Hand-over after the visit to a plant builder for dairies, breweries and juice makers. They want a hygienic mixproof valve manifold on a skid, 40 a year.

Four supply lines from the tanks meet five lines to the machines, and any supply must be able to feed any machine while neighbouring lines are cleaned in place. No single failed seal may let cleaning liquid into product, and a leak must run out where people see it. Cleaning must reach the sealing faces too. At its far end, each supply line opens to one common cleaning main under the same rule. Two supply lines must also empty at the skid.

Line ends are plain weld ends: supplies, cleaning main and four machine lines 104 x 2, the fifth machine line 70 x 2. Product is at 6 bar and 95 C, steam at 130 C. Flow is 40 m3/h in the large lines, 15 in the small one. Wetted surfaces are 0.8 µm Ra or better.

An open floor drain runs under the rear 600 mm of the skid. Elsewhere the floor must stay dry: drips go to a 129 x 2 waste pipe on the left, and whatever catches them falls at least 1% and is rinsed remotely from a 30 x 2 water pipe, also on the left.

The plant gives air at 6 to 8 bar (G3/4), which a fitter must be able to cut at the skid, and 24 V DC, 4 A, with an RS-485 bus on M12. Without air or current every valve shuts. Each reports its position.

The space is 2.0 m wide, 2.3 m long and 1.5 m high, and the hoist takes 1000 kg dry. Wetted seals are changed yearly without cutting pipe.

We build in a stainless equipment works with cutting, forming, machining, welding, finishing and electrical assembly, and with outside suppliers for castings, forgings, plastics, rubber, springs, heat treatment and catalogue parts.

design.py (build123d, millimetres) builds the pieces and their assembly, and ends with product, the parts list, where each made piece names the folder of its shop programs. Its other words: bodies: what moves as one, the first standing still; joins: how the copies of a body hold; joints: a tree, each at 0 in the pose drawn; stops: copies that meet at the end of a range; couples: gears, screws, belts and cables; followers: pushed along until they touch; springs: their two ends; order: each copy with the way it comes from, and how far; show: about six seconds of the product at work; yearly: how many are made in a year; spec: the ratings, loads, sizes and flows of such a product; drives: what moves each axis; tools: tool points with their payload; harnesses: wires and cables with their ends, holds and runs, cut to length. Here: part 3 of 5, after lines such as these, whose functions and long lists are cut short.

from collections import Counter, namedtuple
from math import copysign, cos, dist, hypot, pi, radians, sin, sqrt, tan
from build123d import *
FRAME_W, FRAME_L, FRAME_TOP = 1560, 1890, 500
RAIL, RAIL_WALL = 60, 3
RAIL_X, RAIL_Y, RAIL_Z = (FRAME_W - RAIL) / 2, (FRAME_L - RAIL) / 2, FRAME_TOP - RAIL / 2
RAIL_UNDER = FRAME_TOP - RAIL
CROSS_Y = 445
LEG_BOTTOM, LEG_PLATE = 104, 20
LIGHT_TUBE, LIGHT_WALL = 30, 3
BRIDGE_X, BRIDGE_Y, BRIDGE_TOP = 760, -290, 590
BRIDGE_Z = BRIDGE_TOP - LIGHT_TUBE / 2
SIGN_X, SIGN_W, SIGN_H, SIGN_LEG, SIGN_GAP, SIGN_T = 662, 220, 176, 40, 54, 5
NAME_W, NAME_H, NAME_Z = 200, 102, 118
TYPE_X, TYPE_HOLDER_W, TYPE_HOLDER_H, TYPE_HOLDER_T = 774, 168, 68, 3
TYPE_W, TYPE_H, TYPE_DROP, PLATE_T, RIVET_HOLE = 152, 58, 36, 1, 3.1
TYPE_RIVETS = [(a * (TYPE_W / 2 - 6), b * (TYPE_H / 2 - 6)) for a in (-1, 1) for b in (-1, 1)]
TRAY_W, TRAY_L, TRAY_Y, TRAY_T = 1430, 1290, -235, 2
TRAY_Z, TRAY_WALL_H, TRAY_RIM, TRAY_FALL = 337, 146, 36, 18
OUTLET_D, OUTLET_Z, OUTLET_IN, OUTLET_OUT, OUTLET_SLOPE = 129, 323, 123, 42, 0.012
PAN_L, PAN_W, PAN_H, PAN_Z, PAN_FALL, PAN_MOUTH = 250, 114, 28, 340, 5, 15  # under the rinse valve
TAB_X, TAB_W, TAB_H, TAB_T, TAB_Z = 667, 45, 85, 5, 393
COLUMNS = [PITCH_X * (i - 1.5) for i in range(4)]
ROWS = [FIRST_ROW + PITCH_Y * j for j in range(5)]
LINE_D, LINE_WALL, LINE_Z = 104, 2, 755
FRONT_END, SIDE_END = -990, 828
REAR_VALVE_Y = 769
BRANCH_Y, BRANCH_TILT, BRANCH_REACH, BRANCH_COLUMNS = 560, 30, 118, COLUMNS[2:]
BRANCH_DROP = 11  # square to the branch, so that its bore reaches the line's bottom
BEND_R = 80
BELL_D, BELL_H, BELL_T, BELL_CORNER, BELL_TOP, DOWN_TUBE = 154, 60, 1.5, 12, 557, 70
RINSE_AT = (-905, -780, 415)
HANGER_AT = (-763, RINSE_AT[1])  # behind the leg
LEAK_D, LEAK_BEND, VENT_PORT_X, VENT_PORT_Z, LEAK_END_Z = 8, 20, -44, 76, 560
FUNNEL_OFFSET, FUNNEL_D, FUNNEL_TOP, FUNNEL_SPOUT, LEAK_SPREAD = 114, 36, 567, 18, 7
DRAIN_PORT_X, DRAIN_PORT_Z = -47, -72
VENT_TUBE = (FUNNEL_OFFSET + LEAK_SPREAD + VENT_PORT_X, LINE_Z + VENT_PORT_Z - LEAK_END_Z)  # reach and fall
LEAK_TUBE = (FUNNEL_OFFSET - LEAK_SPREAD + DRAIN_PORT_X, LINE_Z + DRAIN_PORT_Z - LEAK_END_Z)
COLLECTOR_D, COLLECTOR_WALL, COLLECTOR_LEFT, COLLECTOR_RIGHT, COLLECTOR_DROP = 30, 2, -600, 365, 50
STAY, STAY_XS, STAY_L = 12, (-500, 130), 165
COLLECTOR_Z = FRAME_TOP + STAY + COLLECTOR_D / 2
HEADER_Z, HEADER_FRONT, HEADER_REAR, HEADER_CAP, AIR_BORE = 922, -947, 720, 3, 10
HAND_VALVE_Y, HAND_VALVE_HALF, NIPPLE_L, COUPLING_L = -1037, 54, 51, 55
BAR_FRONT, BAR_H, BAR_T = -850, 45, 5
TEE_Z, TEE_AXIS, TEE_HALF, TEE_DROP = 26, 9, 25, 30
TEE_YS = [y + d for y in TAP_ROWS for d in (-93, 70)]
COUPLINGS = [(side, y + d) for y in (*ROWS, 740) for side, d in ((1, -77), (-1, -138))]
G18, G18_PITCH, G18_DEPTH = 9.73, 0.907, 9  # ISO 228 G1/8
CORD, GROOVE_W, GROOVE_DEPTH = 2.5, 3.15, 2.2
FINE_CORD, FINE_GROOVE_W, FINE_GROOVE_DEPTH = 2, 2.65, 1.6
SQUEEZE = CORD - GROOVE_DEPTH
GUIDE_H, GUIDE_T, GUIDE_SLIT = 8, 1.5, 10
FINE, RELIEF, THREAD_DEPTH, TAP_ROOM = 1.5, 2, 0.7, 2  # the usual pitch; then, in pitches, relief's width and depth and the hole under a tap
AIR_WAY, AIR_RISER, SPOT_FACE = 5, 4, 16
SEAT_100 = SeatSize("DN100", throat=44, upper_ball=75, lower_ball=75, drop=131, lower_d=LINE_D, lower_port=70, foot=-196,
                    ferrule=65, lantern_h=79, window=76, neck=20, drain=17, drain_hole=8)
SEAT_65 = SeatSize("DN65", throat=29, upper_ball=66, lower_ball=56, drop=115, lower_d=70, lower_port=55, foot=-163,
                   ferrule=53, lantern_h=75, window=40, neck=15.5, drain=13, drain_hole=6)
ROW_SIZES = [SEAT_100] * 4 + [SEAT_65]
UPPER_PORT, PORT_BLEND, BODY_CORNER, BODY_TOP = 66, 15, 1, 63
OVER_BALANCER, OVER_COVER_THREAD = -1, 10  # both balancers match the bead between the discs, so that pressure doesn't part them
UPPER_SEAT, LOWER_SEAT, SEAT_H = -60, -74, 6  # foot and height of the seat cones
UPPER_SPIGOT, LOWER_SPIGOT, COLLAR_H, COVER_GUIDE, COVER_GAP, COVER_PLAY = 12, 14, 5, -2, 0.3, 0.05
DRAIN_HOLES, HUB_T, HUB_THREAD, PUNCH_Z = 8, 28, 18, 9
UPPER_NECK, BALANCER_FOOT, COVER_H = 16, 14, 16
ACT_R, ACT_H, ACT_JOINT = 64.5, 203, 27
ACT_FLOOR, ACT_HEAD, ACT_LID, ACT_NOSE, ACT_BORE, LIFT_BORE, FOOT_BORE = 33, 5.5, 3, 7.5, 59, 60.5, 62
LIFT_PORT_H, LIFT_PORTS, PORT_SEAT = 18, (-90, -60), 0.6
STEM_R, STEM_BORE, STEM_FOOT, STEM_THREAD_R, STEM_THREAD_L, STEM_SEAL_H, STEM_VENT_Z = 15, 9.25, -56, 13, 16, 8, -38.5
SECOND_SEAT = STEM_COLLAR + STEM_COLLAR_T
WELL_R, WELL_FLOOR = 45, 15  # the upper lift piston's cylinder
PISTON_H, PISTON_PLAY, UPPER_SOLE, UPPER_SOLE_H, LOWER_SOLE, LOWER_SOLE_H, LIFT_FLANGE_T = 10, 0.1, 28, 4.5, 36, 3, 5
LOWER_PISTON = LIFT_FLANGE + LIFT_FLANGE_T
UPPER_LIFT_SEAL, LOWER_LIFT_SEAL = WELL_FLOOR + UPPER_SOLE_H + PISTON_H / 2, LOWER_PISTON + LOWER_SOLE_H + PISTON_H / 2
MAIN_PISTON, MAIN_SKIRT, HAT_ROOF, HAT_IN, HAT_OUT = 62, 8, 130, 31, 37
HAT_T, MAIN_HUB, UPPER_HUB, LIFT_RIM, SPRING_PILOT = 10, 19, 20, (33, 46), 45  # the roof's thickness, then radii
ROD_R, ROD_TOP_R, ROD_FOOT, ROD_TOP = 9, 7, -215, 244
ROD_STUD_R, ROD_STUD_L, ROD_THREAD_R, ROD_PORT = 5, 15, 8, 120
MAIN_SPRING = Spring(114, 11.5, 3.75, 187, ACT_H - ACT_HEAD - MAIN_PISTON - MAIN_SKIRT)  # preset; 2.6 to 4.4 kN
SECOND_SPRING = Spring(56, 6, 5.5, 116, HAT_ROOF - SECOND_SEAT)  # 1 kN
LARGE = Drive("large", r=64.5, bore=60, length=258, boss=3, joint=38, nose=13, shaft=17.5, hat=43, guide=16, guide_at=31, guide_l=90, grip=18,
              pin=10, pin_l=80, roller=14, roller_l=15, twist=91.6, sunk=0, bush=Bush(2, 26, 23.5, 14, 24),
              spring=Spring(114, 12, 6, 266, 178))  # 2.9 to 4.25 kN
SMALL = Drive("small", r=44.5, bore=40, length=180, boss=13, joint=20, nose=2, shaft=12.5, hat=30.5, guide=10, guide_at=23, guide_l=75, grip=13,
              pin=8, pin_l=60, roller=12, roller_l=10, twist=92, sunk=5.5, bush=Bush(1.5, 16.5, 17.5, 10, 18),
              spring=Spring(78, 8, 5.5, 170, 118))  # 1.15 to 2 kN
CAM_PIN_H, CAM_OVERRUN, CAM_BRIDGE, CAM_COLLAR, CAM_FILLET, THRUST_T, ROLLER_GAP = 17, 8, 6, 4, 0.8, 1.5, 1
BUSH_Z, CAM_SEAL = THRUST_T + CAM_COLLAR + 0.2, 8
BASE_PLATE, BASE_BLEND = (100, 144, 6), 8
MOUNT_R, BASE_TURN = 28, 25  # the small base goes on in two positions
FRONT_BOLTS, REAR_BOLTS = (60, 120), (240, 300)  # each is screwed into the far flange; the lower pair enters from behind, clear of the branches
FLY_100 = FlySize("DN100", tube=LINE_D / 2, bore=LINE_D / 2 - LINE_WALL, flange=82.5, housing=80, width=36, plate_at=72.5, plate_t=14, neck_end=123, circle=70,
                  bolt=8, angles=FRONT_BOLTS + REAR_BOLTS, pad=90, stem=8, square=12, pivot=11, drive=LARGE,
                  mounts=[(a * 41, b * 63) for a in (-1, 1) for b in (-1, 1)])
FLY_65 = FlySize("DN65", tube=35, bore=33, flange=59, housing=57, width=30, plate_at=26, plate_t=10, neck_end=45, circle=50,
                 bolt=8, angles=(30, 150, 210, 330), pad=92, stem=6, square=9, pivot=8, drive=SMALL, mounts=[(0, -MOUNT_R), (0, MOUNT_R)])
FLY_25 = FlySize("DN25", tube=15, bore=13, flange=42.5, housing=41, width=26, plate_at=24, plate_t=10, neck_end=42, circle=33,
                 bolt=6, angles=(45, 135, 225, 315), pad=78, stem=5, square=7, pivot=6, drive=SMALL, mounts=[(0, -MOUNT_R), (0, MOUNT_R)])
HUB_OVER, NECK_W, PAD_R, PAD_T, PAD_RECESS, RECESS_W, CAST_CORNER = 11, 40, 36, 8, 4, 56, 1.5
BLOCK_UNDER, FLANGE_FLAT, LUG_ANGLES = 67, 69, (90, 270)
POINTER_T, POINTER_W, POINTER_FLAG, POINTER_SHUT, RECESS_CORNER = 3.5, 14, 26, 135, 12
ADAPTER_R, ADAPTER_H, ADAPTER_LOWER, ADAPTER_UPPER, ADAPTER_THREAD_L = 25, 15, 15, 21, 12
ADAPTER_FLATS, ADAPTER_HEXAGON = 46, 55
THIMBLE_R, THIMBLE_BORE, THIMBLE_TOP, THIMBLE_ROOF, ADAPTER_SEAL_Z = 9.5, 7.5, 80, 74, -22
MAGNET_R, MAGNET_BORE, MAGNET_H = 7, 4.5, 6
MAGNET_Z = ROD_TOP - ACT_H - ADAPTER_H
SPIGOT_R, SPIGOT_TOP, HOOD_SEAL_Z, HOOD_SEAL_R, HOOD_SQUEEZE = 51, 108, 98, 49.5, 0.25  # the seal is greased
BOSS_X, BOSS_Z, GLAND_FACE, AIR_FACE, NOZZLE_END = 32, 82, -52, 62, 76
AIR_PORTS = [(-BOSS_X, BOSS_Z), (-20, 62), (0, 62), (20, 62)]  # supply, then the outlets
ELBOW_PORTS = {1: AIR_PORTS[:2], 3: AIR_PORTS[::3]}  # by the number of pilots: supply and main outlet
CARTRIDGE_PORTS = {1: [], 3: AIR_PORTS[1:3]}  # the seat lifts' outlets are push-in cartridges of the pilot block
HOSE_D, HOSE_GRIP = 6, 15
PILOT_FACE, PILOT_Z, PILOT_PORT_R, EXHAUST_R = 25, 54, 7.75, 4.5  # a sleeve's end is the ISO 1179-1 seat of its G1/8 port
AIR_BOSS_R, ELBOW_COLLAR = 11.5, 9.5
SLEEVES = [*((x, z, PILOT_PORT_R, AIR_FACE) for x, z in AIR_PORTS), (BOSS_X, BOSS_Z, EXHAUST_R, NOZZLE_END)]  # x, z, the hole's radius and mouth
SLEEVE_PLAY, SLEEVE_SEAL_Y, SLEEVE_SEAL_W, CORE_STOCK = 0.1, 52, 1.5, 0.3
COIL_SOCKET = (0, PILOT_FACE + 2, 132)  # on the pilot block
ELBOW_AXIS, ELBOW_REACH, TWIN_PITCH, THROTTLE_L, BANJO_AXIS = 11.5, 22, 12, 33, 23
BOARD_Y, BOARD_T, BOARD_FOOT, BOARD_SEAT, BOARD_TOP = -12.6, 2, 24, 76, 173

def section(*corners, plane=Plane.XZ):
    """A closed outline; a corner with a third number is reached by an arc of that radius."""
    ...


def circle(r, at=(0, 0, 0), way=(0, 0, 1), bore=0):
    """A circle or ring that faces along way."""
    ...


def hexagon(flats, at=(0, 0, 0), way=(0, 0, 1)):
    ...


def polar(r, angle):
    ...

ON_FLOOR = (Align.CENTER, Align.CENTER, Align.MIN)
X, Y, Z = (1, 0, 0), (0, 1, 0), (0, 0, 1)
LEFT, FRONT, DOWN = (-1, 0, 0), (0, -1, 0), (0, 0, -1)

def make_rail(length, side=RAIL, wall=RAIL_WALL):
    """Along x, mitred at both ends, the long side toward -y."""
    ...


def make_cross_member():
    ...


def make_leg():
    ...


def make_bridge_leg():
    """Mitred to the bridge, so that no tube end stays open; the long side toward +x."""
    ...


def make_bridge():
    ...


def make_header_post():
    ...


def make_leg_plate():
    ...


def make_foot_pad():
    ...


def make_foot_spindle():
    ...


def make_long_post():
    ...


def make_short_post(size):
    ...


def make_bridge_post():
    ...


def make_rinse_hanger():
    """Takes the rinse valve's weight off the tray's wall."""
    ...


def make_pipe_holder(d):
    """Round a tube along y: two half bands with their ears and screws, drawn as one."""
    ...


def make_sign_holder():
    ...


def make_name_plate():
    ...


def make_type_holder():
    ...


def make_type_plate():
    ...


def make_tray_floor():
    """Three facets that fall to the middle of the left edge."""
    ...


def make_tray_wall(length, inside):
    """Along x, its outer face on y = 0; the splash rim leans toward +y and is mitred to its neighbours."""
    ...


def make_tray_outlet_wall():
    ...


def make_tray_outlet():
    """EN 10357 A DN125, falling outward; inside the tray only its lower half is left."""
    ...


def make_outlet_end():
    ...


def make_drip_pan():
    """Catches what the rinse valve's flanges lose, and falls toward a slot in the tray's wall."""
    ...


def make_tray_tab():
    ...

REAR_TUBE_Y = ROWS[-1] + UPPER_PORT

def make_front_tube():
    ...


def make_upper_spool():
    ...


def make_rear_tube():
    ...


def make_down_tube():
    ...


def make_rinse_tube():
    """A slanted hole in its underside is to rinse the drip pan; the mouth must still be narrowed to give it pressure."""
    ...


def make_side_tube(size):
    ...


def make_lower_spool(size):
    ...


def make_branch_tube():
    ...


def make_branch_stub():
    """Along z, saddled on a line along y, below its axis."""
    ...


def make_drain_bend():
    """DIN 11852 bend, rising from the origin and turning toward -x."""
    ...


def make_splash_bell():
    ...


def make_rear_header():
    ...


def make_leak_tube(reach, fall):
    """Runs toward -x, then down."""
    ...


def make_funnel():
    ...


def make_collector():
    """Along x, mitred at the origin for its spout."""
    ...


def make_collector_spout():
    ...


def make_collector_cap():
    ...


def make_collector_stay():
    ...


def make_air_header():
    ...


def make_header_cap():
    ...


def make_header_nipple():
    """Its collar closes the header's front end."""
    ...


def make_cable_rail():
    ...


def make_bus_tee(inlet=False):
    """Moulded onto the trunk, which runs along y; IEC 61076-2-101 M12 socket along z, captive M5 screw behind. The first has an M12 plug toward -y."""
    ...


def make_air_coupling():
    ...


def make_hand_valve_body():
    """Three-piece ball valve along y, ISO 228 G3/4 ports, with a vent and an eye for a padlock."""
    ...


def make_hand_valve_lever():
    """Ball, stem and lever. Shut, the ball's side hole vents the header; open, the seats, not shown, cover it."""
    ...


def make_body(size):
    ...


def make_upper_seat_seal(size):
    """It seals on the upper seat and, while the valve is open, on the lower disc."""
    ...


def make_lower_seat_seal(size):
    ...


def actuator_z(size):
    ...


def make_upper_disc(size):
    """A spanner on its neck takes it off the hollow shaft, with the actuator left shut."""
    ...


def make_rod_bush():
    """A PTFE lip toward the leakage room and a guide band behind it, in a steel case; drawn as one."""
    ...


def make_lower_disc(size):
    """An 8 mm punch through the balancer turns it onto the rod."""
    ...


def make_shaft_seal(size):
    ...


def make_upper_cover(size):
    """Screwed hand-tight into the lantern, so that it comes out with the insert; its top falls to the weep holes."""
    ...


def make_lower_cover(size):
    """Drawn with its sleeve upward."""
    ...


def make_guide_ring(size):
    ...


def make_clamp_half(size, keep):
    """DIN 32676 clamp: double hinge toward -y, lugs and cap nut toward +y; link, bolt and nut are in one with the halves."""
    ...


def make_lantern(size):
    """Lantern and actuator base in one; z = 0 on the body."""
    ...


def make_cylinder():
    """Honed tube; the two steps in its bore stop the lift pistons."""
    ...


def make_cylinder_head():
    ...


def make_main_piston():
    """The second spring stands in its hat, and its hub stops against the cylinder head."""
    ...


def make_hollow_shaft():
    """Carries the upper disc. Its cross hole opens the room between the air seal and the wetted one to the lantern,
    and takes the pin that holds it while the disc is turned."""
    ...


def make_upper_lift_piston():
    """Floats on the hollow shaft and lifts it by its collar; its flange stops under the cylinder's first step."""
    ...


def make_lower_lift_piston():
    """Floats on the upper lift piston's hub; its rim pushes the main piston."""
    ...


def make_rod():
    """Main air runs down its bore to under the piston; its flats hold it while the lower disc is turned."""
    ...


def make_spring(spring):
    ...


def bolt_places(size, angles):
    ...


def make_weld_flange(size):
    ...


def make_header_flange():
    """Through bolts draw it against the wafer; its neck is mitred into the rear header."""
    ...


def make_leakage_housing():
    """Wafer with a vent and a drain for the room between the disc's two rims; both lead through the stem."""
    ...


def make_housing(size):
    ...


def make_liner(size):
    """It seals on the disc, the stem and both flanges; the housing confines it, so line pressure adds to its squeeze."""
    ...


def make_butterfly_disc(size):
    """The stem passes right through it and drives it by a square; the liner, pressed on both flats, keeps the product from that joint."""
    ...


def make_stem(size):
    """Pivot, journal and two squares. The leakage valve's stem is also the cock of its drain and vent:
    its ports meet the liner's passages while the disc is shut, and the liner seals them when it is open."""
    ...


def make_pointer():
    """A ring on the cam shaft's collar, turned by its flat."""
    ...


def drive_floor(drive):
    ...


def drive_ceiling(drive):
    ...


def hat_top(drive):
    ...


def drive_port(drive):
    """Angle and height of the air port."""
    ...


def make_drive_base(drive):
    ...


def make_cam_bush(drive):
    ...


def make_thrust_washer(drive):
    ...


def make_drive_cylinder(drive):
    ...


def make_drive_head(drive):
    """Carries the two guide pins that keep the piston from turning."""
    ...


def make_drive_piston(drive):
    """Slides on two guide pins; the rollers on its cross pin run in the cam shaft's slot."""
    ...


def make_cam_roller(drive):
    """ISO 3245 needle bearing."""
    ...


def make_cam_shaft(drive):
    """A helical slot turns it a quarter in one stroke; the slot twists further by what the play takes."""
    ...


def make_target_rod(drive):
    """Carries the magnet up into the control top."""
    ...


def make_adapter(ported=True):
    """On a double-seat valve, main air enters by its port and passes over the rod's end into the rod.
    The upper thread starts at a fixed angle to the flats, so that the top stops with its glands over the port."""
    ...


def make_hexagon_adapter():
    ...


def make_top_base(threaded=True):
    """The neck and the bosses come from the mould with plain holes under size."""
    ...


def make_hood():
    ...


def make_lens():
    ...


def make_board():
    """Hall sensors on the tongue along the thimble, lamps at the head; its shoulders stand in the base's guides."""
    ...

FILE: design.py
def make_pilot_block(pilots):
    """Sub-base with its solenoids; its ports reach through the wall, where the elbows' collars clamp it.
    The pilots exhaust into the top, which blows off by a non-return valve in the last sleeve."""
    with BuildPart() as block:
        with Locations((0, PILOT_FACE - 6, PILOT_Z)):
            Box(77, 12, 36, align=ON_FLOOR)
        with Locations((0, PILOT_FACE - 2, PILOT_Z + 36)), GridLocations(16, 0, pilots, 1):
            Box(15, 20, 36, align=ON_FLOOR)
        with BuildSketch(Plane(COIL_SOCKET)):  # JST XH, 4 pins
            Rectangle(14.5, 7.5)
            Rectangle(12.5, 5.9, mode=Mode.SUBTRACT)
        extrude(amount=-6)
        for x, z, r, _ in SLEEVES:
            extrude(circle(r - SLEEVE_PLAY, (x, PILOT_FACE, z), Y), AIR_FACE - PILOT_FACE)
            extrude(circle(r, (x, SLEEVE_SEAL_Y, z), Y), SLEEVE_SEAL_W)  # the sleeve's own O-ring as squeezed
        extrude(circle(AIR_WAY / 2, (BOSS_X, AIR_FACE, BOSS_Z), FRONT), AIR_FACE, mode=Mode.SUBTRACT)
        for x, z in ELBOW_PORTS[pilots]:
            extrude(circle(G18 / 2, (x, AIR_FACE, z), FRONT), G18_DEPTH, mode=Mode.SUBTRACT)
        for x, z in CARTRIDGE_PORTS[pilots]:
            extrude(circle(HOSE_D / 2, (x, AIR_FACE, z), FRONT), HOSE_GRIP, mode=Mode.SUBTRACT)
    return block.part


# ================================================================ standard parts
def make_o_ring(bore, cord=CORD):
    with BuildPart() as ring:
        with BuildSketch(Plane.XZ):
            with Locations(((bore + cord) / 2, 0)):
                RegularPolygon(cord / 2, 8, major_radius=False, rotation=22.5)
        revolve(axis=Axis.Z)
    return ring.part


def make_magnet():
    with BuildPart() as magnet:
        extrude(circle(MAGNET_R, bore=MAGNET_BORE), MAGNET_H)
        chamfer(magnet.edges().filter_by(GeomType.CIRCLE), 0.4)
    return magnet.part


def make_air_elbow(outlets=1, collar=False):
    """Swivel elbow, G1/8 toward -z, one or two push-in 6 toward +x."""
    levels = [ELBOW_AXIS + k * TWIN_PITCH for k in range(outlets)]
    with BuildPart() as elbow:
        revolve(section((0, -6), (G18 / 2, -6), (G18 / 2, 0), (6, 0), (6, levels[-1] + 4.5), (3.5, levels[-1] + 7), (0, levels[-1] + 7)), Axis.Z)
        extrude(hexagon(13), 6 if collar else 4)
        if collar:
            extrude(circle(ELBOW_COLLAR), 2)
        for z in levels:
            extrude(circle(5, (0, 0, z), X), ELBOW_REACH)
            extrude(circle(1.8, (0, 0, z), X), ELBOW_REACH, mode=Mode.SUBTRACT)
            extrude(circle(HOSE_D / 2, (ELBOW_REACH, 0, z), LEFT), HOSE_GRIP, mode=Mode.SUBTRACT)
        extrude(circle(2, (0, 0, -6)), levels[-1] + 7.5, mode=Mode.SUBTRACT)
    return elbow.part


def make_port_plug():
    """DIN 910 G1/8."""
    with BuildPart() as plug:
        revolve(section((0, -6), (G18 / 2, -6), (G18 / 2, 0), (7, 0), (7, 3), (0, 3)), Axis.Z)
        extrude(hexagon(10), 9)
    return plug.part


def make_throttle():
    """Straight one-way throttle, G1/8 toward -z, push-in 6 toward +z, its screw toward +x."""
    with BuildPart() as throttle:
        revolve(section((0, -6), (G18 / 2, -6), (G18 / 2, 0), (5.5, 0), (5.5, THROTTLE_L), (0, THROTTLE_L)), Axis.Z)
        extrude(hexagon(12), 6)
        extrude(circle(4, (0, 0, 18), X), 11)
        extrude(circle(2, (0, 0, -6)), THROTTLE_L, mode=Mode.SUBTRACT)
        extrude(circle(HOSE_D / 2, (0, 0, THROTTLE_L)), -HOSE_GRIP, mode=Mode.SUBTRACT)
    return throttle.part


def make_throttle_elbow():
    """Banjo one-way throttle, G1/8 toward -z, push-in 6 toward +x, its screw toward +z."""
    with BuildPart() as throttle:
        revolve(section((0, -6), (G18 / 2, -6), (G18 / 2, 0), (5.5, 0), (5.5, 14), (8, 14), (8, 31), (5, 32), (5, 39), (0, 39)), Axis.Z)
        extrude(hexagon(13), 6)
        extrude(circle(6, (0, 0, BANJO_AXIS), X), ELBOW_REACH)
        extrude(circle(2, (0, 0, -6)), 31, mode=Mode.SUBTRACT)
        extrude(circle(1.8, (0, 0, BANJO_AXIS), X), ELBOW_REACH, mode=Mode.SUBTRACT)
        extrude(circle(HOSE_D / 2, (ELBOW_REACH, 0, BANJO_AXIS), LEFT), HOSE_GRIP, mode=Mode.SUBTRACT)
    return throttle.part


def make_gland(plugged=False):
    with BuildPart() as gland:
        revolve(section((3, -8), (6, -8), (6, 5.5), (8.35, 5.5), (8.35, 16), (6, 22), (3, 22)), Axis.Z)
        extrude(hexagon(15), 3.5)
        extrude(circle(3), 4, mode=Mode.SUBTRACT)
        if plugged:
            extrude(circle(3, (0, 0, 8)), 18)
    return gland.part


HEX = {6: (10, 4, 5.2), 8: (13, 5.3, 6.8)}  # across flats, head, nut


def make_bolt(d, length):
    flats, head, _ = HEX[d]
    with BuildPart() as bolt:
        extrude(hexagon(flats), head)
        revolve(section((0, 0), (flats, 0), (flats / 2, head), (0, head)), Axis.Z, mode=Mode.INTERSECT)
        extrude(circle(d / 2), -length)
    return bolt.part


def make_nut(d):
    flats, _, high = HEX[d]
    with BuildPart() as nut:
        extrude(hexagon(flats), high)
        extrude(circle(d / 2), high, mode=Mode.SUBTRACT)
    return nut.part


def make_pin(d, length):
    with BuildPart() as pin:
        extrude(circle(d / 2), length)
        chamfer(pin.edges().filter_by(GeomType.CIRCLE), d / 10)
    return pin.part


def make_rivet():
    grip = TYPE_HOLDER_T + PLATE_T
    with BuildPart() as rivet:
        revolve(section((0, -grip - 1.8), (2.6, -grip, -2.8), (1.5, -grip), (1.5, 0), (2.6, 0), (0, 1.8, -2.8)), Axis.Z)
    return rivet.part


# ================================================================ where things stand
def aim(at, way, side=None):
    """Places a piece at a point with its z along way, and its x along side."""
    return Plane(origin=at, z_dir=way, x_dir=side).location


def up(z):
    return Pos(0, 0, z)


def radial(r, angle, z, side=Z):
    return aim((*polar(r, angle), z), (*polar(1, angle), 0), side)


Valve = namedtuple("Valve", "name size at actuator top")
FLIP = Rot(180, 0, 0)
CORNERS = [(a * RAIL_X, b * RAIL_Y) for b in (-1, 1) for a in (-1, 1)]
BRANCH_WAY = (cos(radians(BRANCH_TILT)), 0, -sin(radians(BRANCH_TILT)))
DRAIN_X = (BRANCH_REACH + FLY_65.neck_end) * BRANCH_WAY[0] + BEND_R * (1 + BRANCH_WAY[2]) + BRANCH_DROP * BRANCH_WAY[2]
DRAIN_Z = LINE_Z + (BRANCH_REACH + FLY_65.neck_end) * BRANCH_WAY[2] - (BEND_R + BRANCH_DROP) * BRANCH_WAY[0]


def seat_valve(column, row):
    size, at = ROW_SIZES[row], Pos(COLUMNS[column], ROWS[row], LINE_Z)
    actuator = at * up(actuator_z(size))
    return Valve(f"valve {'ABCD'[column]}{row + 1}", size, at, actuator, actuator * up(ACT_H + ADAPTER_H))


def butterfly(name, size, at, top_turn=0):
    actuator = at * up(size.pad)
    return Valve(name, size, at, actuator, actuator * up(size.drive.length + size.drive.boss + ADAPTER_H) * Rot(0, 0, top_turn))


SEAT_VALVES = [seat_valve(column, row) for row in range(len(ROWS)) for column in range(len(COLUMNS))]
SEATS_100 = [v for v in SEAT_VALVES if v.size is SEAT_100]
SEATS_65 = [v for v in SEAT_VALVES if v.size is SEAT_65]
REAR_VALVES = [butterfly(f"rear valve {n}", FLY_100, Pos(x, REAR_VALVE_Y, LINE_Z)) for n, x in zip("ABCD", COLUMNS)]
DRAIN_VALVES = [butterfly(f"drain valve {n}", FLY_65, Pos(x, BRANCH_Y, LINE_Z) * Rot(0, BRANCH_TILT, 0) * Pos(BRANCH_REACH, 0, -BRANCH_DROP) * Rot(0, 0, 90))
                for n, x in zip("CD", BRANCH_COLUMNS)]
RINSE_VALVES = [butterfly("rinse valve", FLY_25, Pos(RINSE_AT) * Rot(0, 0, 90), 180)]
SMALL_VALVES = DRAIN_VALVES + RINSE_VALVES
BUTTERFLIES = REAR_VALVES + SMALL_VALVES
VALVES = SEAT_VALVES + BUTTERFLIES
# each tee and each coupling feeds a string of tops, from the middle outward
STRINGS = [string for row in (*(SEAT_VALVES[k:k + 4] for k in range(0, len(SEAT_VALVES), 4)), REAR_VALVES) for string in (row[2:], row[1::-1])]
STRINGS[1] += RINSE_VALVES
STRINGS[-4] += DRAIN_VALVES[::-1]
TEES_AT = [aim((BAR_T / 2, y, HEADER_Z + LIGHT_TUBE / 2 + TEE_Z), X, DOWN) for y in TEE_YS]
COUPLINGS_AT = [aim((side * LIGHT_TUBE / 2, y, HEADER_Z), (side, 0, 0), Y) for side, y in COUPLINGS]
TYPE_AT = aim((TYPE_X, RAIL / 2 - RAIL_Y + TYPE_HOLDER_W / 2, RAIL_UNDER - TYPE_DROP), X, Y)
SIGN_AT = aim((SIGN_X, SIGN_T / 2 - RAIL_Y, FRAME_TOP), FRONT, X)
SIDES = (-1, 1)
LONG_POSTS = [*((x, y, 0) for y in (-RAIL_Y, CROSS_Y) for x in COLUMNS), *((s * RAIL_X, RAIL_Y, 90) for s in SIDES)]  # x, y, the holder's turn


def lower_z(size):
    return LINE_Z - size.drop


def flange_bolts(valve, angles, side):
    """Places on a flange's outer face, z outward."""
    size = valve.size
    return [valve.at * aim((x, side * (size.plate_at + size.plate_t), z), (0, side, 0), X) for x, z in bolt_places(size, angles)]


def drive_base_at(valve):
    return valve.actuator * Rot(0, 0, BASE_TURN if valve.size is FLY_65 else 0)


def drive_port_at(valve, outlet=Z):
    drive = valve.size.drive
    return drive_base_at(valve) * radial(drive.r - 1, *drive_port(drive), outlet)


def actuator_elbows(valve):
    if valve in SEAT_VALVES:
        return [valve.actuator * radial(ACT_R - PORT_SEAT, angle, LIFT_PORT_H) for angle in LIFT_PORTS]
    return [drive_port_at(valve)] if valve in REAR_VALVES else []


def pilot_count(valve):
    return 3 if valve in SEAT_VALVES else 1


def feeds_on(valve):
    return any(valve in string[:-1] for string in STRINGS)


def gland_sides(valve):
    """The side on which the cable enters a top, and that on which it goes on."""
    return SIDES if valve in SMALL_VALVES or valve.at.position.X > 0 else SIDES[::-1]


def glands_at(valve):
    return [valve.top * aim((side * BOSS_X, GLAND_FACE, BOSS_Z), FRONT, X) for side in gland_sides(valve)]


def top_port_at(valve, port):
    return valve.top * aim((port[0], AIR_FACE, port[1]), Y, DOWN)


def top_elbows(valve):
    """The single elbows on a control top; its supply elbow is a twin if it feeds another top."""
    return [top_port_at(valve, port) for port in ELBOW_PORTS[pilot_count(valve)][feeds_on(valve):]]


def rollers_at(drive):
    return [aim((0, side * ROLLER_GAP / 2, drive_floor(drive) + CAM_PIN_H), (0, side, 0)) for side in SIDES]


ADAPTER_PORT = radial(ADAPTER_FLATS / 2, -90, -ADAPTER_H / 2)
PISTON_BORES = {"Main piston seal": ACT_BORE, "Lower lift seal": LIFT_BORE, "Upper lift seal": WELL_R,
                **{f"Drive seal {d.name}": d.bore for d in (LARGE, SMALL)}}
SEALED_SHAFTS = {"Hub seal": UPPER_HUB, "Stem seal": STEM_R, **{f"Cam shaft seal {d.name}": d.shaft for d in (LARGE, SMALL)}}
AIR_SEALS = {**{name: 2 * (r - GROOVE_DEPTH) for name, r in PISTON_BORES.items()}, **{name: 2 * (r - SQUEEZE) for name, r in SEALED_SHAFTS.items()}}


def at_places(piece, places):
    return [place * piece for place in places]


def in_body(valves, piece, *places):
    return [v.at * place * piece for v in valves for place in places or [up(0)]]


def in_actuator(valves, piece, *places):
    return [v.actuator * place * piece for v in valves for place in places or [up(0)]]


def in_top(valves, piece, *places):
    return [v.top * place * piece for v in valves for place in places or [up(0)]]


if __name__ == "__main__":
    assembly = Compound(children=[
        # frame
        *at_places(make_rail(FRAME_W), [Pos(0, -RAIL_Y, RAIL_Z), Pos(0, RAIL_Y, RAIL_Z) * Rot(0, 0, 180)]),  # End rail
        *at_places(make_rail(FRAME_L), [Pos(s * RAIL_X, 0, RAIL_Z) * Rot(0, 0, s * 90) for s in SIDES]),  # Side rail
        aim((RAIL - FRAME_W / 2, CROSS_Y, RAIL_Z), X, Y) * make_cross_member(),  # Cross member-1
        *at_places(make_leg(), [Pos(x, y, LEG_BOTTOM + LEG_PLATE) for x, y in CORNERS]),  # Leg
        *at_places(make_leg_plate(), [Pos(x, y, LEG_BOTTOM) for x, y in CORNERS]),  # Leg plate
        *at_places(make_foot_spindle(), [Pos(x, y, 0) for x, y in CORNERS]),  # Foot spindle
        *at_places(make_foot_pad(), [Pos(x, y, 0) for x, y in CORNERS]),  # Foot pad
        *at_places(make_bridge_leg(), [Pos(s * BRIDGE_X, BRIDGE_Y, FRAME_TOP) * Rot(0, 0, 90 - s * 90) for s in SIDES]),  # Bridge leg
        aim((0, BRIDGE_Y, BRIDGE_Z), Y, X) * make_bridge(),  # Bridge-1
        *at_places(make_long_post(), [Pos(x, y, FRAME_TOP) for x, y, _ in LONG_POSTS]),  # Long post
        *at_places(make_short_post(SEAT_100), [Pos(s * RAIL_X, y, FRAME_TOP) for y in ROWS[:-1] for s in SIDES]),  # Short post DN100
        *at_places(make_short_post(SEAT_65), [Pos(s * RAIL_X, ROWS[-1], FRAME_TOP) for s in SIDES]),  # Short post DN65
        *at_places(make_bridge_post(), [Pos(x, BRIDGE_Y, BRIDGE_TOP) for x in COLUMNS]),  # Bridge post
        *at_places(make_pipe_holder(LINE_D), [*(Pos(x, y, LINE_Z) * Rot(0, 0, turn) for x, y, turn in LONG_POSTS),
                                              *(Pos(s * RAIL_X, y, lower_z(SEAT_100)) * Rot(0, 0, 90) for y in ROWS[:-1] for s in SIDES),
                                              *(Pos(x, BRIDGE_Y, LINE_Z) for x in COLUMNS)]),  # Pipe holder DN100
        *at_places(make_pipe_holder(SEAT_65.lower_d), [Pos(s * RAIL_X, ROWS[-1], lower_z(SEAT_65)) * Rot(0, 0, 90) for s in SIDES]),  # Pipe holder DN65
        SIGN_AT * make_sign_holder(),  # Sign holder-1
        SIGN_AT * Pos(0, NAME_Z, SIGN_T) * make_name_plate(),  # Name plate-1
        TYPE_AT * make_type_holder(),  # Type holder-1
        TYPE_AT * up(TYPE_HOLDER_T) * make_type_plate(),  # Type plate-1
        *at_places(make_rivet(), [TYPE_AT * Pos(u, v, TYPE_HOLDER_T + PLATE_T) for u, v in TYPE_RIVETS]),  # Rivet
        # drip tray
        Pos(0, TRAY_Y, TRAY_Z) * make_tray_floor(),  # Tray floor-1
        *at_places(make_tray_wall(TRAY_W - 2 * TRAY_T, TRAY_W - 2 * TRAY_T),
                   [Pos(0, TRAY_Y + s * TRAY_L / 2, TRAY_Z) * Rot(0, 0, 90 + s * 90) for s in SIDES]),  # Tray end wall
        Pos(TRAY_W / 2, TRAY_Y, TRAY_Z) * Rot(0, 0, 90) * make_tray_wall(TRAY_L, TRAY_L - 2 * TRAY_T),  # Tray side wall-1
        Pos(-TRAY_W / 2, TRAY_Y, TRAY_Z) * Rot(0, 0, -90) * make_tray_outlet_wall(),  # Tray outlet wall-1
        Pos(TRAY_T - TRAY_W / 2, TRAY_Y, OUTLET_Z) * make_tray_outlet(),  # Tray outlet-1
        aim((TRAY_T - TRAY_W / 2 + OUTLET_IN, TRAY_Y, OUTLET_Z), X, Y) * make_outlet_end(),  # Outlet end-1
        Pos(-TRAY_W / 2, RINSE_AT[1], PAN_Z) * make_drip_pan(),  # Drip pan-1
        *at_places(make_tray_tab(), [Pos(a * TAB_X, TRAY_Y + b * (TRAY_L + TAB_T) / 2, TAB_Z) for b in SIDES for a in SIDES]),  # Tray tab
        # lines
        *at_places(make_front_tube(), [aim((x, FRONT_END, LINE_Z), Y, DOWN) for x in COLUMNS]),  # Front tube
        *at_places(make_upper_spool(), [aim((x, y + UPPER_PORT, LINE_Z), Y, DOWN) for y in ROWS[:-1] for x in COLUMNS]),  # Upper spool
        *at_places(make_rear_tube(), [aim((x, REAR_TUBE_Y, LINE_Z), Y, DOWN) for x in COLUMNS if x not in BRANCH_COLUMNS]),  # Rear tube
        *at_places(make_branch_tube(), [Pos(x, REAR_TUBE_Y, LINE_Z) * Rot(0, BRANCH_TILT, 0) * aim((0, 0, 0), Y, Z) for x in BRANCH_COLUMNS]),  # Branch tube
        *at_places(make_side_tube(SEAT_100),
                   [aim((s * SIDE_END, y, lower_z(SEAT_100)), (-s, 0, 0), DOWN) for y in ROWS[:-1] for s in SIDES]),  # Side tube DN100
        *at_places(make_lower_spool(SEAT_100),
                   [aim((x + SEAT_100.lower_port, y, lower_z(SEAT_100)), X, DOWN) for y in ROWS[:-1] for x in COLUMNS[:-1]]),  # Lower spool DN100
        *at_places(make_side_tube(SEAT_65),
                   [aim((s * SIDE_END, y, lower_z(SEAT_65)), (-s, 0, 0), DOWN) for y in ROWS[-1:] for s in SIDES]),  # Side tube DN65
        *at_places(make_lower_spool(SEAT_65),
                   [aim((x + SEAT_65.lower_port, y, lower_z(SEAT_65)), X, DOWN) for y in ROWS[-1:] for x in COLUMNS[:-1]]),  # Lower spool DN65
        Pos(0, RAIL_Y, LINE_Z) * make_rear_header(),  # Rear header-1
        *at_places(make_branch_stub(), [Pos(x, BRANCH_Y, LINE_Z) * Rot(0, 90 + BRANCH_TILT, 0) for x in BRANCH_COLUMNS]),  # Branch stub
        *at_places(make_drain_bend(), [Pos(x + DRAIN_X, BRANCH_Y, DRAIN_Z) for x in BRANCH_COLUMNS]),  # Drain bend
        *at_places(make_down_tube(), [Pos(x + DRAIN_X, BRANCH_Y, DRAIN_Z - DOWN_TUBE) for x in BRANCH_COLUMNS]),  # Down tube
        *at_places(make_splash_bell(), [Pos(x + DRAIN_X, BRANCH_Y, BELL_TOP) * FLIP for x in BRANCH_COLUMNS]),  # Splash bell
        aim((-TRAY_W / 2, *RINSE_AT[1:]), LEFT, DOWN) * make_rinse_tube(),  # Rinse tube-1
        Pos(*HANGER_AT, RAIL_UNDER) * FLIP * make_rinse_hanger(),  # Rinse hanger-1
        *in_body(REAR_VALVES, make_leak_tube(*VENT_TUBE), Pos(VENT_PORT_X, 0, VENT_PORT_Z)),  # Vent tube
        *in_body(REAR_VALVES, make_leak_tube(*LEAK_TUBE), Pos(DRAIN_PORT_X, 0, DRAIN_PORT_Z)),  # Leak tube
        *at_places(make_funnel(), [Pos(x - FUNNEL_OFFSET, REAR_VALVE_Y, COLLECTOR_Z) for x in COLUMNS]),  # Funnel
        Pos(COLLECTOR_RIGHT, REAR_VALVE_Y, COLLECTOR_Z) * make_collector(),  # Collector-1
        Pos(COLLECTOR_RIGHT, REAR_VALVE_Y, COLLECTOR_Z) * make_collector_spout(),  # Collector spout-1
        aim((COLLECTOR_LEFT, REAR_VALVE_Y, COLLECTOR_Z), LEFT) * make_collector_cap(),  # Collector cap-1
        *at_places(make_collector_stay(), [Pos(x, REAR_VALVE_Y - STAY, FRAME_TOP) for x in STAY_XS]),  # Collector stay
        # air header
        *at_places(make_header_post(), [Pos(0, y, FRAME_TOP) for y in (-RAIL_Y, CROSS_Y)]),  # Header post
        Pos(0, HEADER_FRONT, HEADER_Z) * make_air_header(),  # Air header-1
        aim((0, HEADER_REAR, HEADER_Z), Y, X) * make_header_cap(),  # Header end cap-1
        aim((0, HEADER_FRONT, HEADER_Z), FRONT, DOWN) * make_header_nipple(),  # Header nipple-1
        Pos(0, HAND_VALVE_Y, HEADER_Z) * make_hand_valve_body(),  # Hand valve body-1
        Pos(0, HAND_VALVE_Y, HEADER_Z) * make_hand_valve_lever(),  # Hand valve lever-1
        Pos(0, BAR_FRONT, HEADER_Z + LIGHT_TUBE / 2) * make_cable_rail(),  # Cable rail-1
        TEES_AT[0] * make_bus_tee(inlet=True),  # Bus inlet-1
        *at_places(make_bus_tee(), TEES_AT[1:-1]),  # Bus tee
        TEES_AT[-1] * make_bus_tee(),  # Bus end-1
        *at_places(make_air_coupling(), COUPLINGS_AT),  # Air coupling
        # double-seat valves DN100
        *in_body(SEATS_100, make_body(SEAT_100)),  # Body DN100
        *in_body(SEATS_100, make_upper_disc(SEAT_100)),  # Upper disc DN100
        *in_body(SEATS_100, make_lower_disc(SEAT_100)),  # Lower disc DN100
        *in_body(SEATS_100, make_upper_cover(SEAT_100), up(BODY_TOP)),  # Upper cover DN100
        *in_body(SEATS_100, make_lower_cover(SEAT_100), up(SEAT_100.foot) * FLIP),  # Lower cover DN100
        *in_body(SEATS_100, make_lantern(SEAT_100), up(BODY_TOP)),  # Lantern DN100

        *in_body(SEATS_100, make_clamp_half(SEAT_100, Keep.BOTTOM), up(BODY_TOP), up(SEAT_100.foot)),  # Clamp bolt half DN100
        *in_body(SEATS_100, make_clamp_half(SEAT_100, Keep.TOP), up(BODY_TOP), up(SEAT_100.foot)),  # Clamp nut half DN100
        *in_body(SEATS_100, make_upper_seat_seal(SEAT_100)),  # Upper seat seal DN100
        *in_body(SEATS_100, make_lower_seat_seal(SEAT_100)),  # Lower seat seal DN100
        *in_body(SEATS_100, make_shaft_seal(SEAT_100), up(BODY_TOP - UPPER_SPIGOT), up(SEAT_100.foot + LOWER_SPIGOT) * FLIP),  # Shaft seal DN100
        *in_body(SEATS_100, make_guide_ring(SEAT_100), up(BODY_TOP + COVER_GUIDE), up(SEAT_100.foot - COVER_GUIDE) * FLIP),  # Guide ring DN100
        # double-seat valves DN65
        *in_body(SEATS_65, make_body(SEAT_65)),  # Body DN65
        *in_body(SEATS_65, make_upper_disc(SEAT_65)),  # Upper disc DN65
        *in_body(SEATS_65, make_lower_disc(SEAT_65)),  # Lower disc DN65
        *in_body(SEATS_65, make_upper_cover(SEAT_65), up(BODY_TOP)),  # Upper cover DN65
        *in_body(SEATS_65, make_lower_cover(SEAT_65), up(SEAT_65.foot) * FLIP),  # Lower cover DN65
        *in_body(SEATS_65, make_lantern(SEAT_65), up(BODY_TOP)),  # Lantern DN65
        *in_body(SEATS_65, make_clamp_half(SEAT_65, Keep.BOTTOM), up(BODY_TOP), up(SEAT_65.foot)),  # Clamp bolt half DN65
        *in_body(SEATS_65, make_clamp_half(SEAT_65, Keep.TOP), up(BODY_TOP), up(SEAT_65.foot)),  # Clamp nut half DN65
        *in_body(SEATS_65, make_upper_seat_seal(SEAT_65)),  # Upper seat seal DN65
        *in_body(SEATS_65, make_lower_seat_seal(SEAT_65)),  # Lower seat seal DN65
        *in_body(SEATS_65, make_shaft_seal(SEAT_65), up(BODY_TOP - UPPER_SPIGOT), up(SEAT_65.foot + LOWER_SPIGOT) * FLIP),  # Shaft seal DN65
        *in_body(SEATS_65, make_guide_ring(SEAT_65), up(BODY_TOP + COVER_GUIDE), up(SEAT_65.foot - COVER_GUIDE) * FLIP),  # Guide ring DN65
        # their actuators
        *in_body(SEAT_VALVES, make_rod_bush(), up(UPPER_SEAT)),  # Rod bush
        *in_actuator(SEAT_VALVES, make_hollow_shaft()),  # Hollow shaft
        *in_actuator(SEAT_VALVES, make_o_ring(2 * ROD_R, FINE_CORD), up(SECOND_SEAT)),  # Rod seal
        *in_actuator(SEAT_VALVES, make_cylinder()),  # Cylinder
        *in_actuator(SEAT_VALVES, make_cylinder_head()),  # Cylinder head
        *in_actuator(SEAT_VALVES, make_rod()),  # Rod
        *in_actuator(SEAT_VALVES, make_main_piston(), up(MAIN_PISTON)),  # Main piston
        *in_actuator(SEAT_VALVES, make_upper_lift_piston(), up(WELL_FLOOR)),  # Upper lift piston
        *in_actuator(SEAT_VALVES, make_lower_lift_piston(), up(LOWER_PISTON)),  # Lower lift piston
        *in_actuator(SEAT_VALVES, make_spring(MAIN_SPRING), up(MAIN_PISTON + MAIN_SKIRT)),  # Main spring
        *in_actuator(SEAT_VALVES, make_spring(SECOND_SPRING), up(SECOND_SEAT)),  # Second spring
        *in_actuator(SEAT_VALVES, make_o_ring(AIR_SEALS["Main piston seal"]), up(MAIN_PISTON + MAIN_SKIRT / 2)),  # Main piston seal
        *in_actuator(SEAT_VALVES, make_o_ring(AIR_SEALS["Lower lift seal"]), up(LOWER_LIFT_SEAL)),  # Lower lift seal
        *in_actuator(SEAT_VALVES, make_o_ring(AIR_SEALS["Hub seal"]), up(LOWER_LIFT_SEAL)),  # Hub seal
        *in_actuator(SEAT_VALVES, make_o_ring(AIR_SEALS["Upper lift seal"]), up(UPPER_LIFT_SEAL)),  # Upper lift seal
        *in_actuator(SEAT_VALVES, make_o_ring(AIR_SEALS["Stem seal"]), up(STEM_SEAL_H), up(UPPER_LIFT_SEAL)),  # Stem seal
        # butterfly valves
        *in_body(REAR_VALVES, make_weld_flange(FLY_100), Rot(0, 0, 180)),  # Weld flange DN100
        *in_body(REAR_VALVES, make_header_flange()),  # Header flange
        *in_body(REAR_VALVES, make_leakage_housing()),  # Housing DN100
        *in_body(REAR_VALVES, make_liner(FLY_100)),  # Liner DN100
        *in_body(REAR_VALVES, make_butterfly_disc(FLY_100)),  # Butterfly disc DN100
        *in_body(REAR_VALVES, make_stem(FLY_100)),  # Stem DN100
        *in_body(DRAIN_VALVES, make_weld_flange(FLY_65), up(0), Rot(0, 0, 180)),  # Weld flange DN65
        *in_body(DRAIN_VALVES, make_housing(FLY_65)),  # Housing DN65
        *in_body(DRAIN_VALVES, make_liner(FLY_65)),  # Liner DN65
        *in_body(DRAIN_VALVES, make_butterfly_disc(FLY_65)),  # Butterfly disc DN65
        *in_body(DRAIN_VALVES, make_stem(FLY_65)),  # Stem DN65
        *in_body(RINSE_VALVES, make_weld_flange(FLY_25), up(0), Rot(0, 0, 180)),  # Weld flange DN25
        *in_body(RINSE_VALVES, make_housing(FLY_25)),  # Housing DN25
        *in_body(RINSE_VALVES, make_liner(FLY_25)),  # Liner DN25
        *in_body(RINSE_VALVES, make_butterfly_disc(FLY_25)),  # Butterfly disc DN25
        *in_body(RINSE_VALVES, make_stem(FLY_25)),  # Stem DN25
        *in_actuator(DRAIN_VALVES, make_pointer(), up(-(PAD_RECESS + POINTER_T) / 2)),  # Pointer
        *at_places(make_bolt(8, 170), [p for v in REAR_VALVES for p in flange_bolts(v, FRONT_BOLTS, -1) + flange_bolts(v, REAR_BOLTS, 1)]),  # Flange bolt DN100
        *at_places(make_bolt(8, 80), [p for v in DRAIN_VALVES for p in flange_bolts(v, FLY_65.angles, -1)]),  # Flange bolt DN65
        *at_places(make_nut(8), [p for v in DRAIN_VALVES for p in flange_bolts(v, FLY_65.angles, 1)]),  # Flange nut DN65
        *at_places(make_bolt(8, 30), [p for v in DRAIN_VALVES for s in SIDES for p in flange_bolts(v, LUG_ANGLES, s)]),  # Lug screw
        *at_places(make_bolt(6, 75), [p for v in RINSE_VALVES for p in flange_bolts(v, FLY_25.angles, 1)]),  # Flange bolt DN25
        *at_places(make_nut(6), [p for v in RINSE_VALVES for p in flange_bolts(v, FLY_25.angles, -1)]),  # Flange nut DN25
        *at_places(make_bolt(6, 16), [*(v.actuator * Pos(x, y, BASE_PLATE[2]) for v in REAR_VALVES for x, y in v.size.mounts),
                                      *(v.actuator * Pos(x, y, -PAD_T) * FLIP for v in SMALL_VALVES for x, y in v.size.mounts)]),  # Drive screw
        # large quarter-turn actuators
        *in_actuator(REAR_VALVES, make_drive_base(LARGE)),  # Drive base large
        *in_actuator(REAR_VALVES, make_drive_cylinder(LARGE)),  # Drive cylinder large
        *in_actuator(REAR_VALVES, make_drive_head(LARGE)),  # Drive head large
        *in_actuator(REAR_VALVES, make_cam_bush(LARGE), up(BUSH_Z)),  # Cam bush large
        *in_actuator(REAR_VALVES, make_thrust_washer(LARGE)),  # Thrust washer large
        *in_actuator(REAR_VALVES, make_drive_piston(LARGE), up(drive_floor(LARGE))),  # Drive piston large
        *in_actuator(REAR_VALVES, make_cam_shaft(LARGE)),  # Cam shaft large
        *in_actuator(REAR_VALVES, make_pin(LARGE.pin, LARGE.pin_l), aim((0, -LARGE.pin_l / 2, drive_floor(LARGE) + CAM_PIN_H), Y)),  # Cam pin large
        *in_actuator(REAR_VALVES, make_cam_roller(LARGE), *rollers_at(LARGE)),  # Cam roller large
        *in_actuator(REAR_VALVES, make_pin(LARGE.guide, LARGE.guide_l),
                     *(Pos(s * LARGE.guide_at, 0, drive_ceiling(LARGE) + LARGE.grip) * FLIP for s in SIDES)),  # Guide pin large
        *in_actuator(REAR_VALVES, make_spring(LARGE.spring), up(drive_floor(LARGE) + PISTON_H)),  # Drive spring large
        *in_actuator(REAR_VALVES, make_target_rod(LARGE), up(hat_top(LARGE))),  # Target rod large
        *in_actuator(REAR_VALVES, make_o_ring(AIR_SEALS["Drive seal large"]), up(drive_floor(LARGE) + PISTON_H / 2)),  # Drive seal large
        *in_actuator(REAR_VALVES, make_o_ring(AIR_SEALS["Cam shaft seal large"]), up(drive_floor(LARGE) - CAM_SEAL)),  # Cam shaft seal large
        # small quarter-turn actuators
        *at_places(make_drive_base(SMALL), [drive_base_at(v) for v in SMALL_VALVES]),  # Drive base small
        *at_places(make_throttle_elbow(), [drive_port_at(v, DOWN) for v in SMALL_VALVES]),  # Throttle elbow
        *in_actuator(SMALL_VALVES, make_drive_cylinder(SMALL)),  # Drive cylinder small
        *in_actuator(SMALL_VALVES, make_drive_head(SMALL)),  # Drive head small
        *in_actuator(SMALL_VALVES, make_cam_bush(SMALL), up(BUSH_Z)),  # Cam bush small
        *in_actuator(SMALL_VALVES, make_thrust_washer(SMALL), up(-SMALL.sunk)),  # Thrust washer small
        *in_actuator(SMALL_VALVES, make_drive_piston(SMALL), up(drive_floor(SMALL))),  # Drive piston small
        *in_actuator(SMALL_VALVES, make_cam_shaft(SMALL)),  # Cam shaft small
        *in_actuator(SMALL_VALVES, make_pin(SMALL.pin, SMALL.pin_l), aim((0, -SMALL.pin_l / 2, drive_floor(SMALL) + CAM_PIN_H), Y)),  # Cam pin small
        *in_actuator(SMALL_VALVES, make_cam_roller(SMALL), *rollers_at(SMALL)),  # Cam roller small
        *in_actuator(SMALL_VALVES, make_pin(SMALL.guide, SMALL.guide_l),
                     *(Pos(s * SMALL.guide_at, 0, drive_ceiling(SMALL) + SMALL.grip) * FLIP for s in SIDES)),  # Guide pin small
        *in_actuator(SMALL_VALVES, make_spring(SMALL.spring), up(drive_floor(SMALL) + PISTON_H)),  # Drive spring small
        *in_actuator(SMALL_VALVES, make_target_rod(SMALL), up(hat_top(SMALL))),  # Target rod small
        *in_actuator(SMALL_VALVES, make_o_ring(AIR_SEALS["Drive seal small"]), up(drive_floor(SMALL) + PISTON_H / 2)),  # Drive seal small
        *in_actuator(SMALL_VALVES, make_o_ring(AIR_SEALS["Cam shaft seal small"]), up(drive_floor(SMALL) - CAM_SEAL)),  # Cam shaft seal small
        # control tops
        *in_top(SEAT_VALVES + RINSE_VALVES, make_adapter()),  # Adapter
        *in_top(DRAIN_VALVES, make_adapter(ported=False)),  # Plain adapter
        *in_top(REAR_VALVES, make_hexagon_adapter()),  # Hexagon adapter
        *in_top(SEAT_VALVES, make_o_ring(2 * ROD_TOP_R, FINE_CORD), up(ADAPTER_SEAL_Z)),  # Adapter seal
        *in_top(SEAT_VALVES, make_throttle(), ADAPTER_PORT),  # Throttle
        *in_top(RINSE_VALVES, make_port_plug(), ADAPTER_PORT),  # Port plug
        *in_top(VALVES, make_magnet(), up(MAGNET_Z)),  # Magnet
        *in_top(VALVES, make_top_base()),  # Top base
        *in_top(VALVES, make_hood()),  # Hood
        *in_top(VALVES, make_lens()),  # Lens
        *in_top(VALVES, make_o_ring(2 * HOOD_SEAL_R, FINE_CORD), up(HOOD_SEAL_Z)),  # Hood seal
        *in_top(VALVES, make_board(), aim((0, BOARD_Y, BOARD_FOOT), FRONT, X)),  # Board
        *in_top(SEAT_VALVES, make_pilot_block(3)),  # Triple pilot block
        *in_top(BUTTERFLIES, make_pilot_block(1)),  # Single pilot block
        *at_places(make_gland(), [p for v in VALVES for p in glands_at(v)[:1 + feeds_on(v)]]),  # Gland
        *at_places(make_gland(plugged=True), [glands_at(v)[1] for v in VALVES if not feeds_on(v)]),  # Plugged gland
        *at_places(make_air_elbow(), [p for v in VALVES for p in actuator_elbows(v)]),  # Air elbow
        *at_places(make_air_elbow(collar=True), [p for v in VALVES for p in top_elbows(v)]),  # Top elbow
        *at_places(make_air_elbow(2, collar=True), [top_port_at(v, AIR_PORTS[0]) for v in VALVES if feeds_on(v)]),  # Twin elbow
    ])


# ================================================================ pieces
V2A, V4A, HARD, ALLOY = "stainless steel 304", "stainless steel 316L", "stainless steel 420", "aluminium 6061-T6"
BRIGHT, BLASTED = "polished stainless steel", "bead-blasted stainless steel"
STEEL_DENSITY = 0.0077  # g/mm3


def thread(male, d, pitch, start, end):
    """A thread between two points, or between two heights on the z axis."""
    start, end = [list(p) if isinstance(p, tuple) else [0, 0, p] for p in (start, end)]
    return {"male": male, "d": d, "pitch": pitch, "from": start, "to": end}


def made(names, material, finish, *threads):
    extra = {"threads": list(threads)} if threads else {}
    return {name: {"folder": name.lower().replace(" ", "_"), "material": material, "finish": finish, **extra} for name in names.split(", ")}


def bought(name, material, finish, grams, *threads, **more):
    return {"bought": name, "material": material, "finish": finish, "grams": grams, **({"threads": list(threads)} if threads else {}), **more}


def o_ring(bore, cord, compound):
    return {"bought": f"ORING {bore:g}x{cord}", "material": f"rubber {compound}"}


def stainless(name):
    return {"bought": name, "material": V2A, "finish": "stainless steel"}


def dowel(d, length):
    return bought(f"hardened dowel pin ISO 8734 C1, {d} x {length}", HARD, "stainless steel", round(STEEL_DENSITY * pi * d**2 / 4 * length))


def air_port(r, angle, z):
    return thread(False, G18, G18_PITCH, (*polar(r, angle), z), (*polar(r - G18_DEPTH, angle), z))


def seat_pieces(size):
    n, hub, stem, h = size.name, actuator_z(size) + ROD_FOOT, actuator_z(size) + STEM_FOOT, size.lantern_h
    cover = (2 * (size.throat + OVER_COVER_THREAD), FINE, COLLAR_H, COVER_H)
    return {
        **made(f"Body {n}, Lower cover {n}, Side tube {n}, Lower spool {n}", V4A, BRIGHT),
        **made(f"Short post {n}", V2A, BRIGHT),
        **made(f"Upper cover {n}", V4A, BRIGHT, thread(True, *cover)),
        **made(f"Upper disc {n}", V4A, BRIGHT, thread(False, 2 * STEM_THREAD_R, FINE, stem, stem - STEM_THREAD_L - 3)),
        **made(f"Lower disc {n}", V4A, BRIGHT, thread(False, 2 * ROD_STUD_R, FINE, hub, hub - HUB_THREAD)),
        **made(f"Lantern {n}", V2A, BRIGHT, thread(False, *cover), *(air_port(ACT_R - PORT_SEAT, angle, h + LIFT_PORT_H) for angle in LIFT_PORTS)),
        **made(f"Upper seat seal {n}, Lower seat seal {n}, Shaft seal {n}", "rubber EPDM", "black rubber"),
        f"Guide ring {n}": bought(f"split guide ring {2 * (size.throat + OVER_BALANCER)} x {GUIDE_T} x {GUIDE_H}", "PEEK", "beige plastic", 3, flexible=True),
        **{f"Clamp {end} half {n}": bought(f"hinged clamp DIN 32676 for ferrule {2 * size.ferrule}", "stainless steel 316", BRIGHT, 4 * size.ferrule)
           for end in ("bolt", "nut")},
        f"Pipe holder {n}": bought(f"pipe clip {size.lower_d}, two half bands with M6 screws", V2A, BRIGHT, round(2.7 * size.lower_d)),
    }
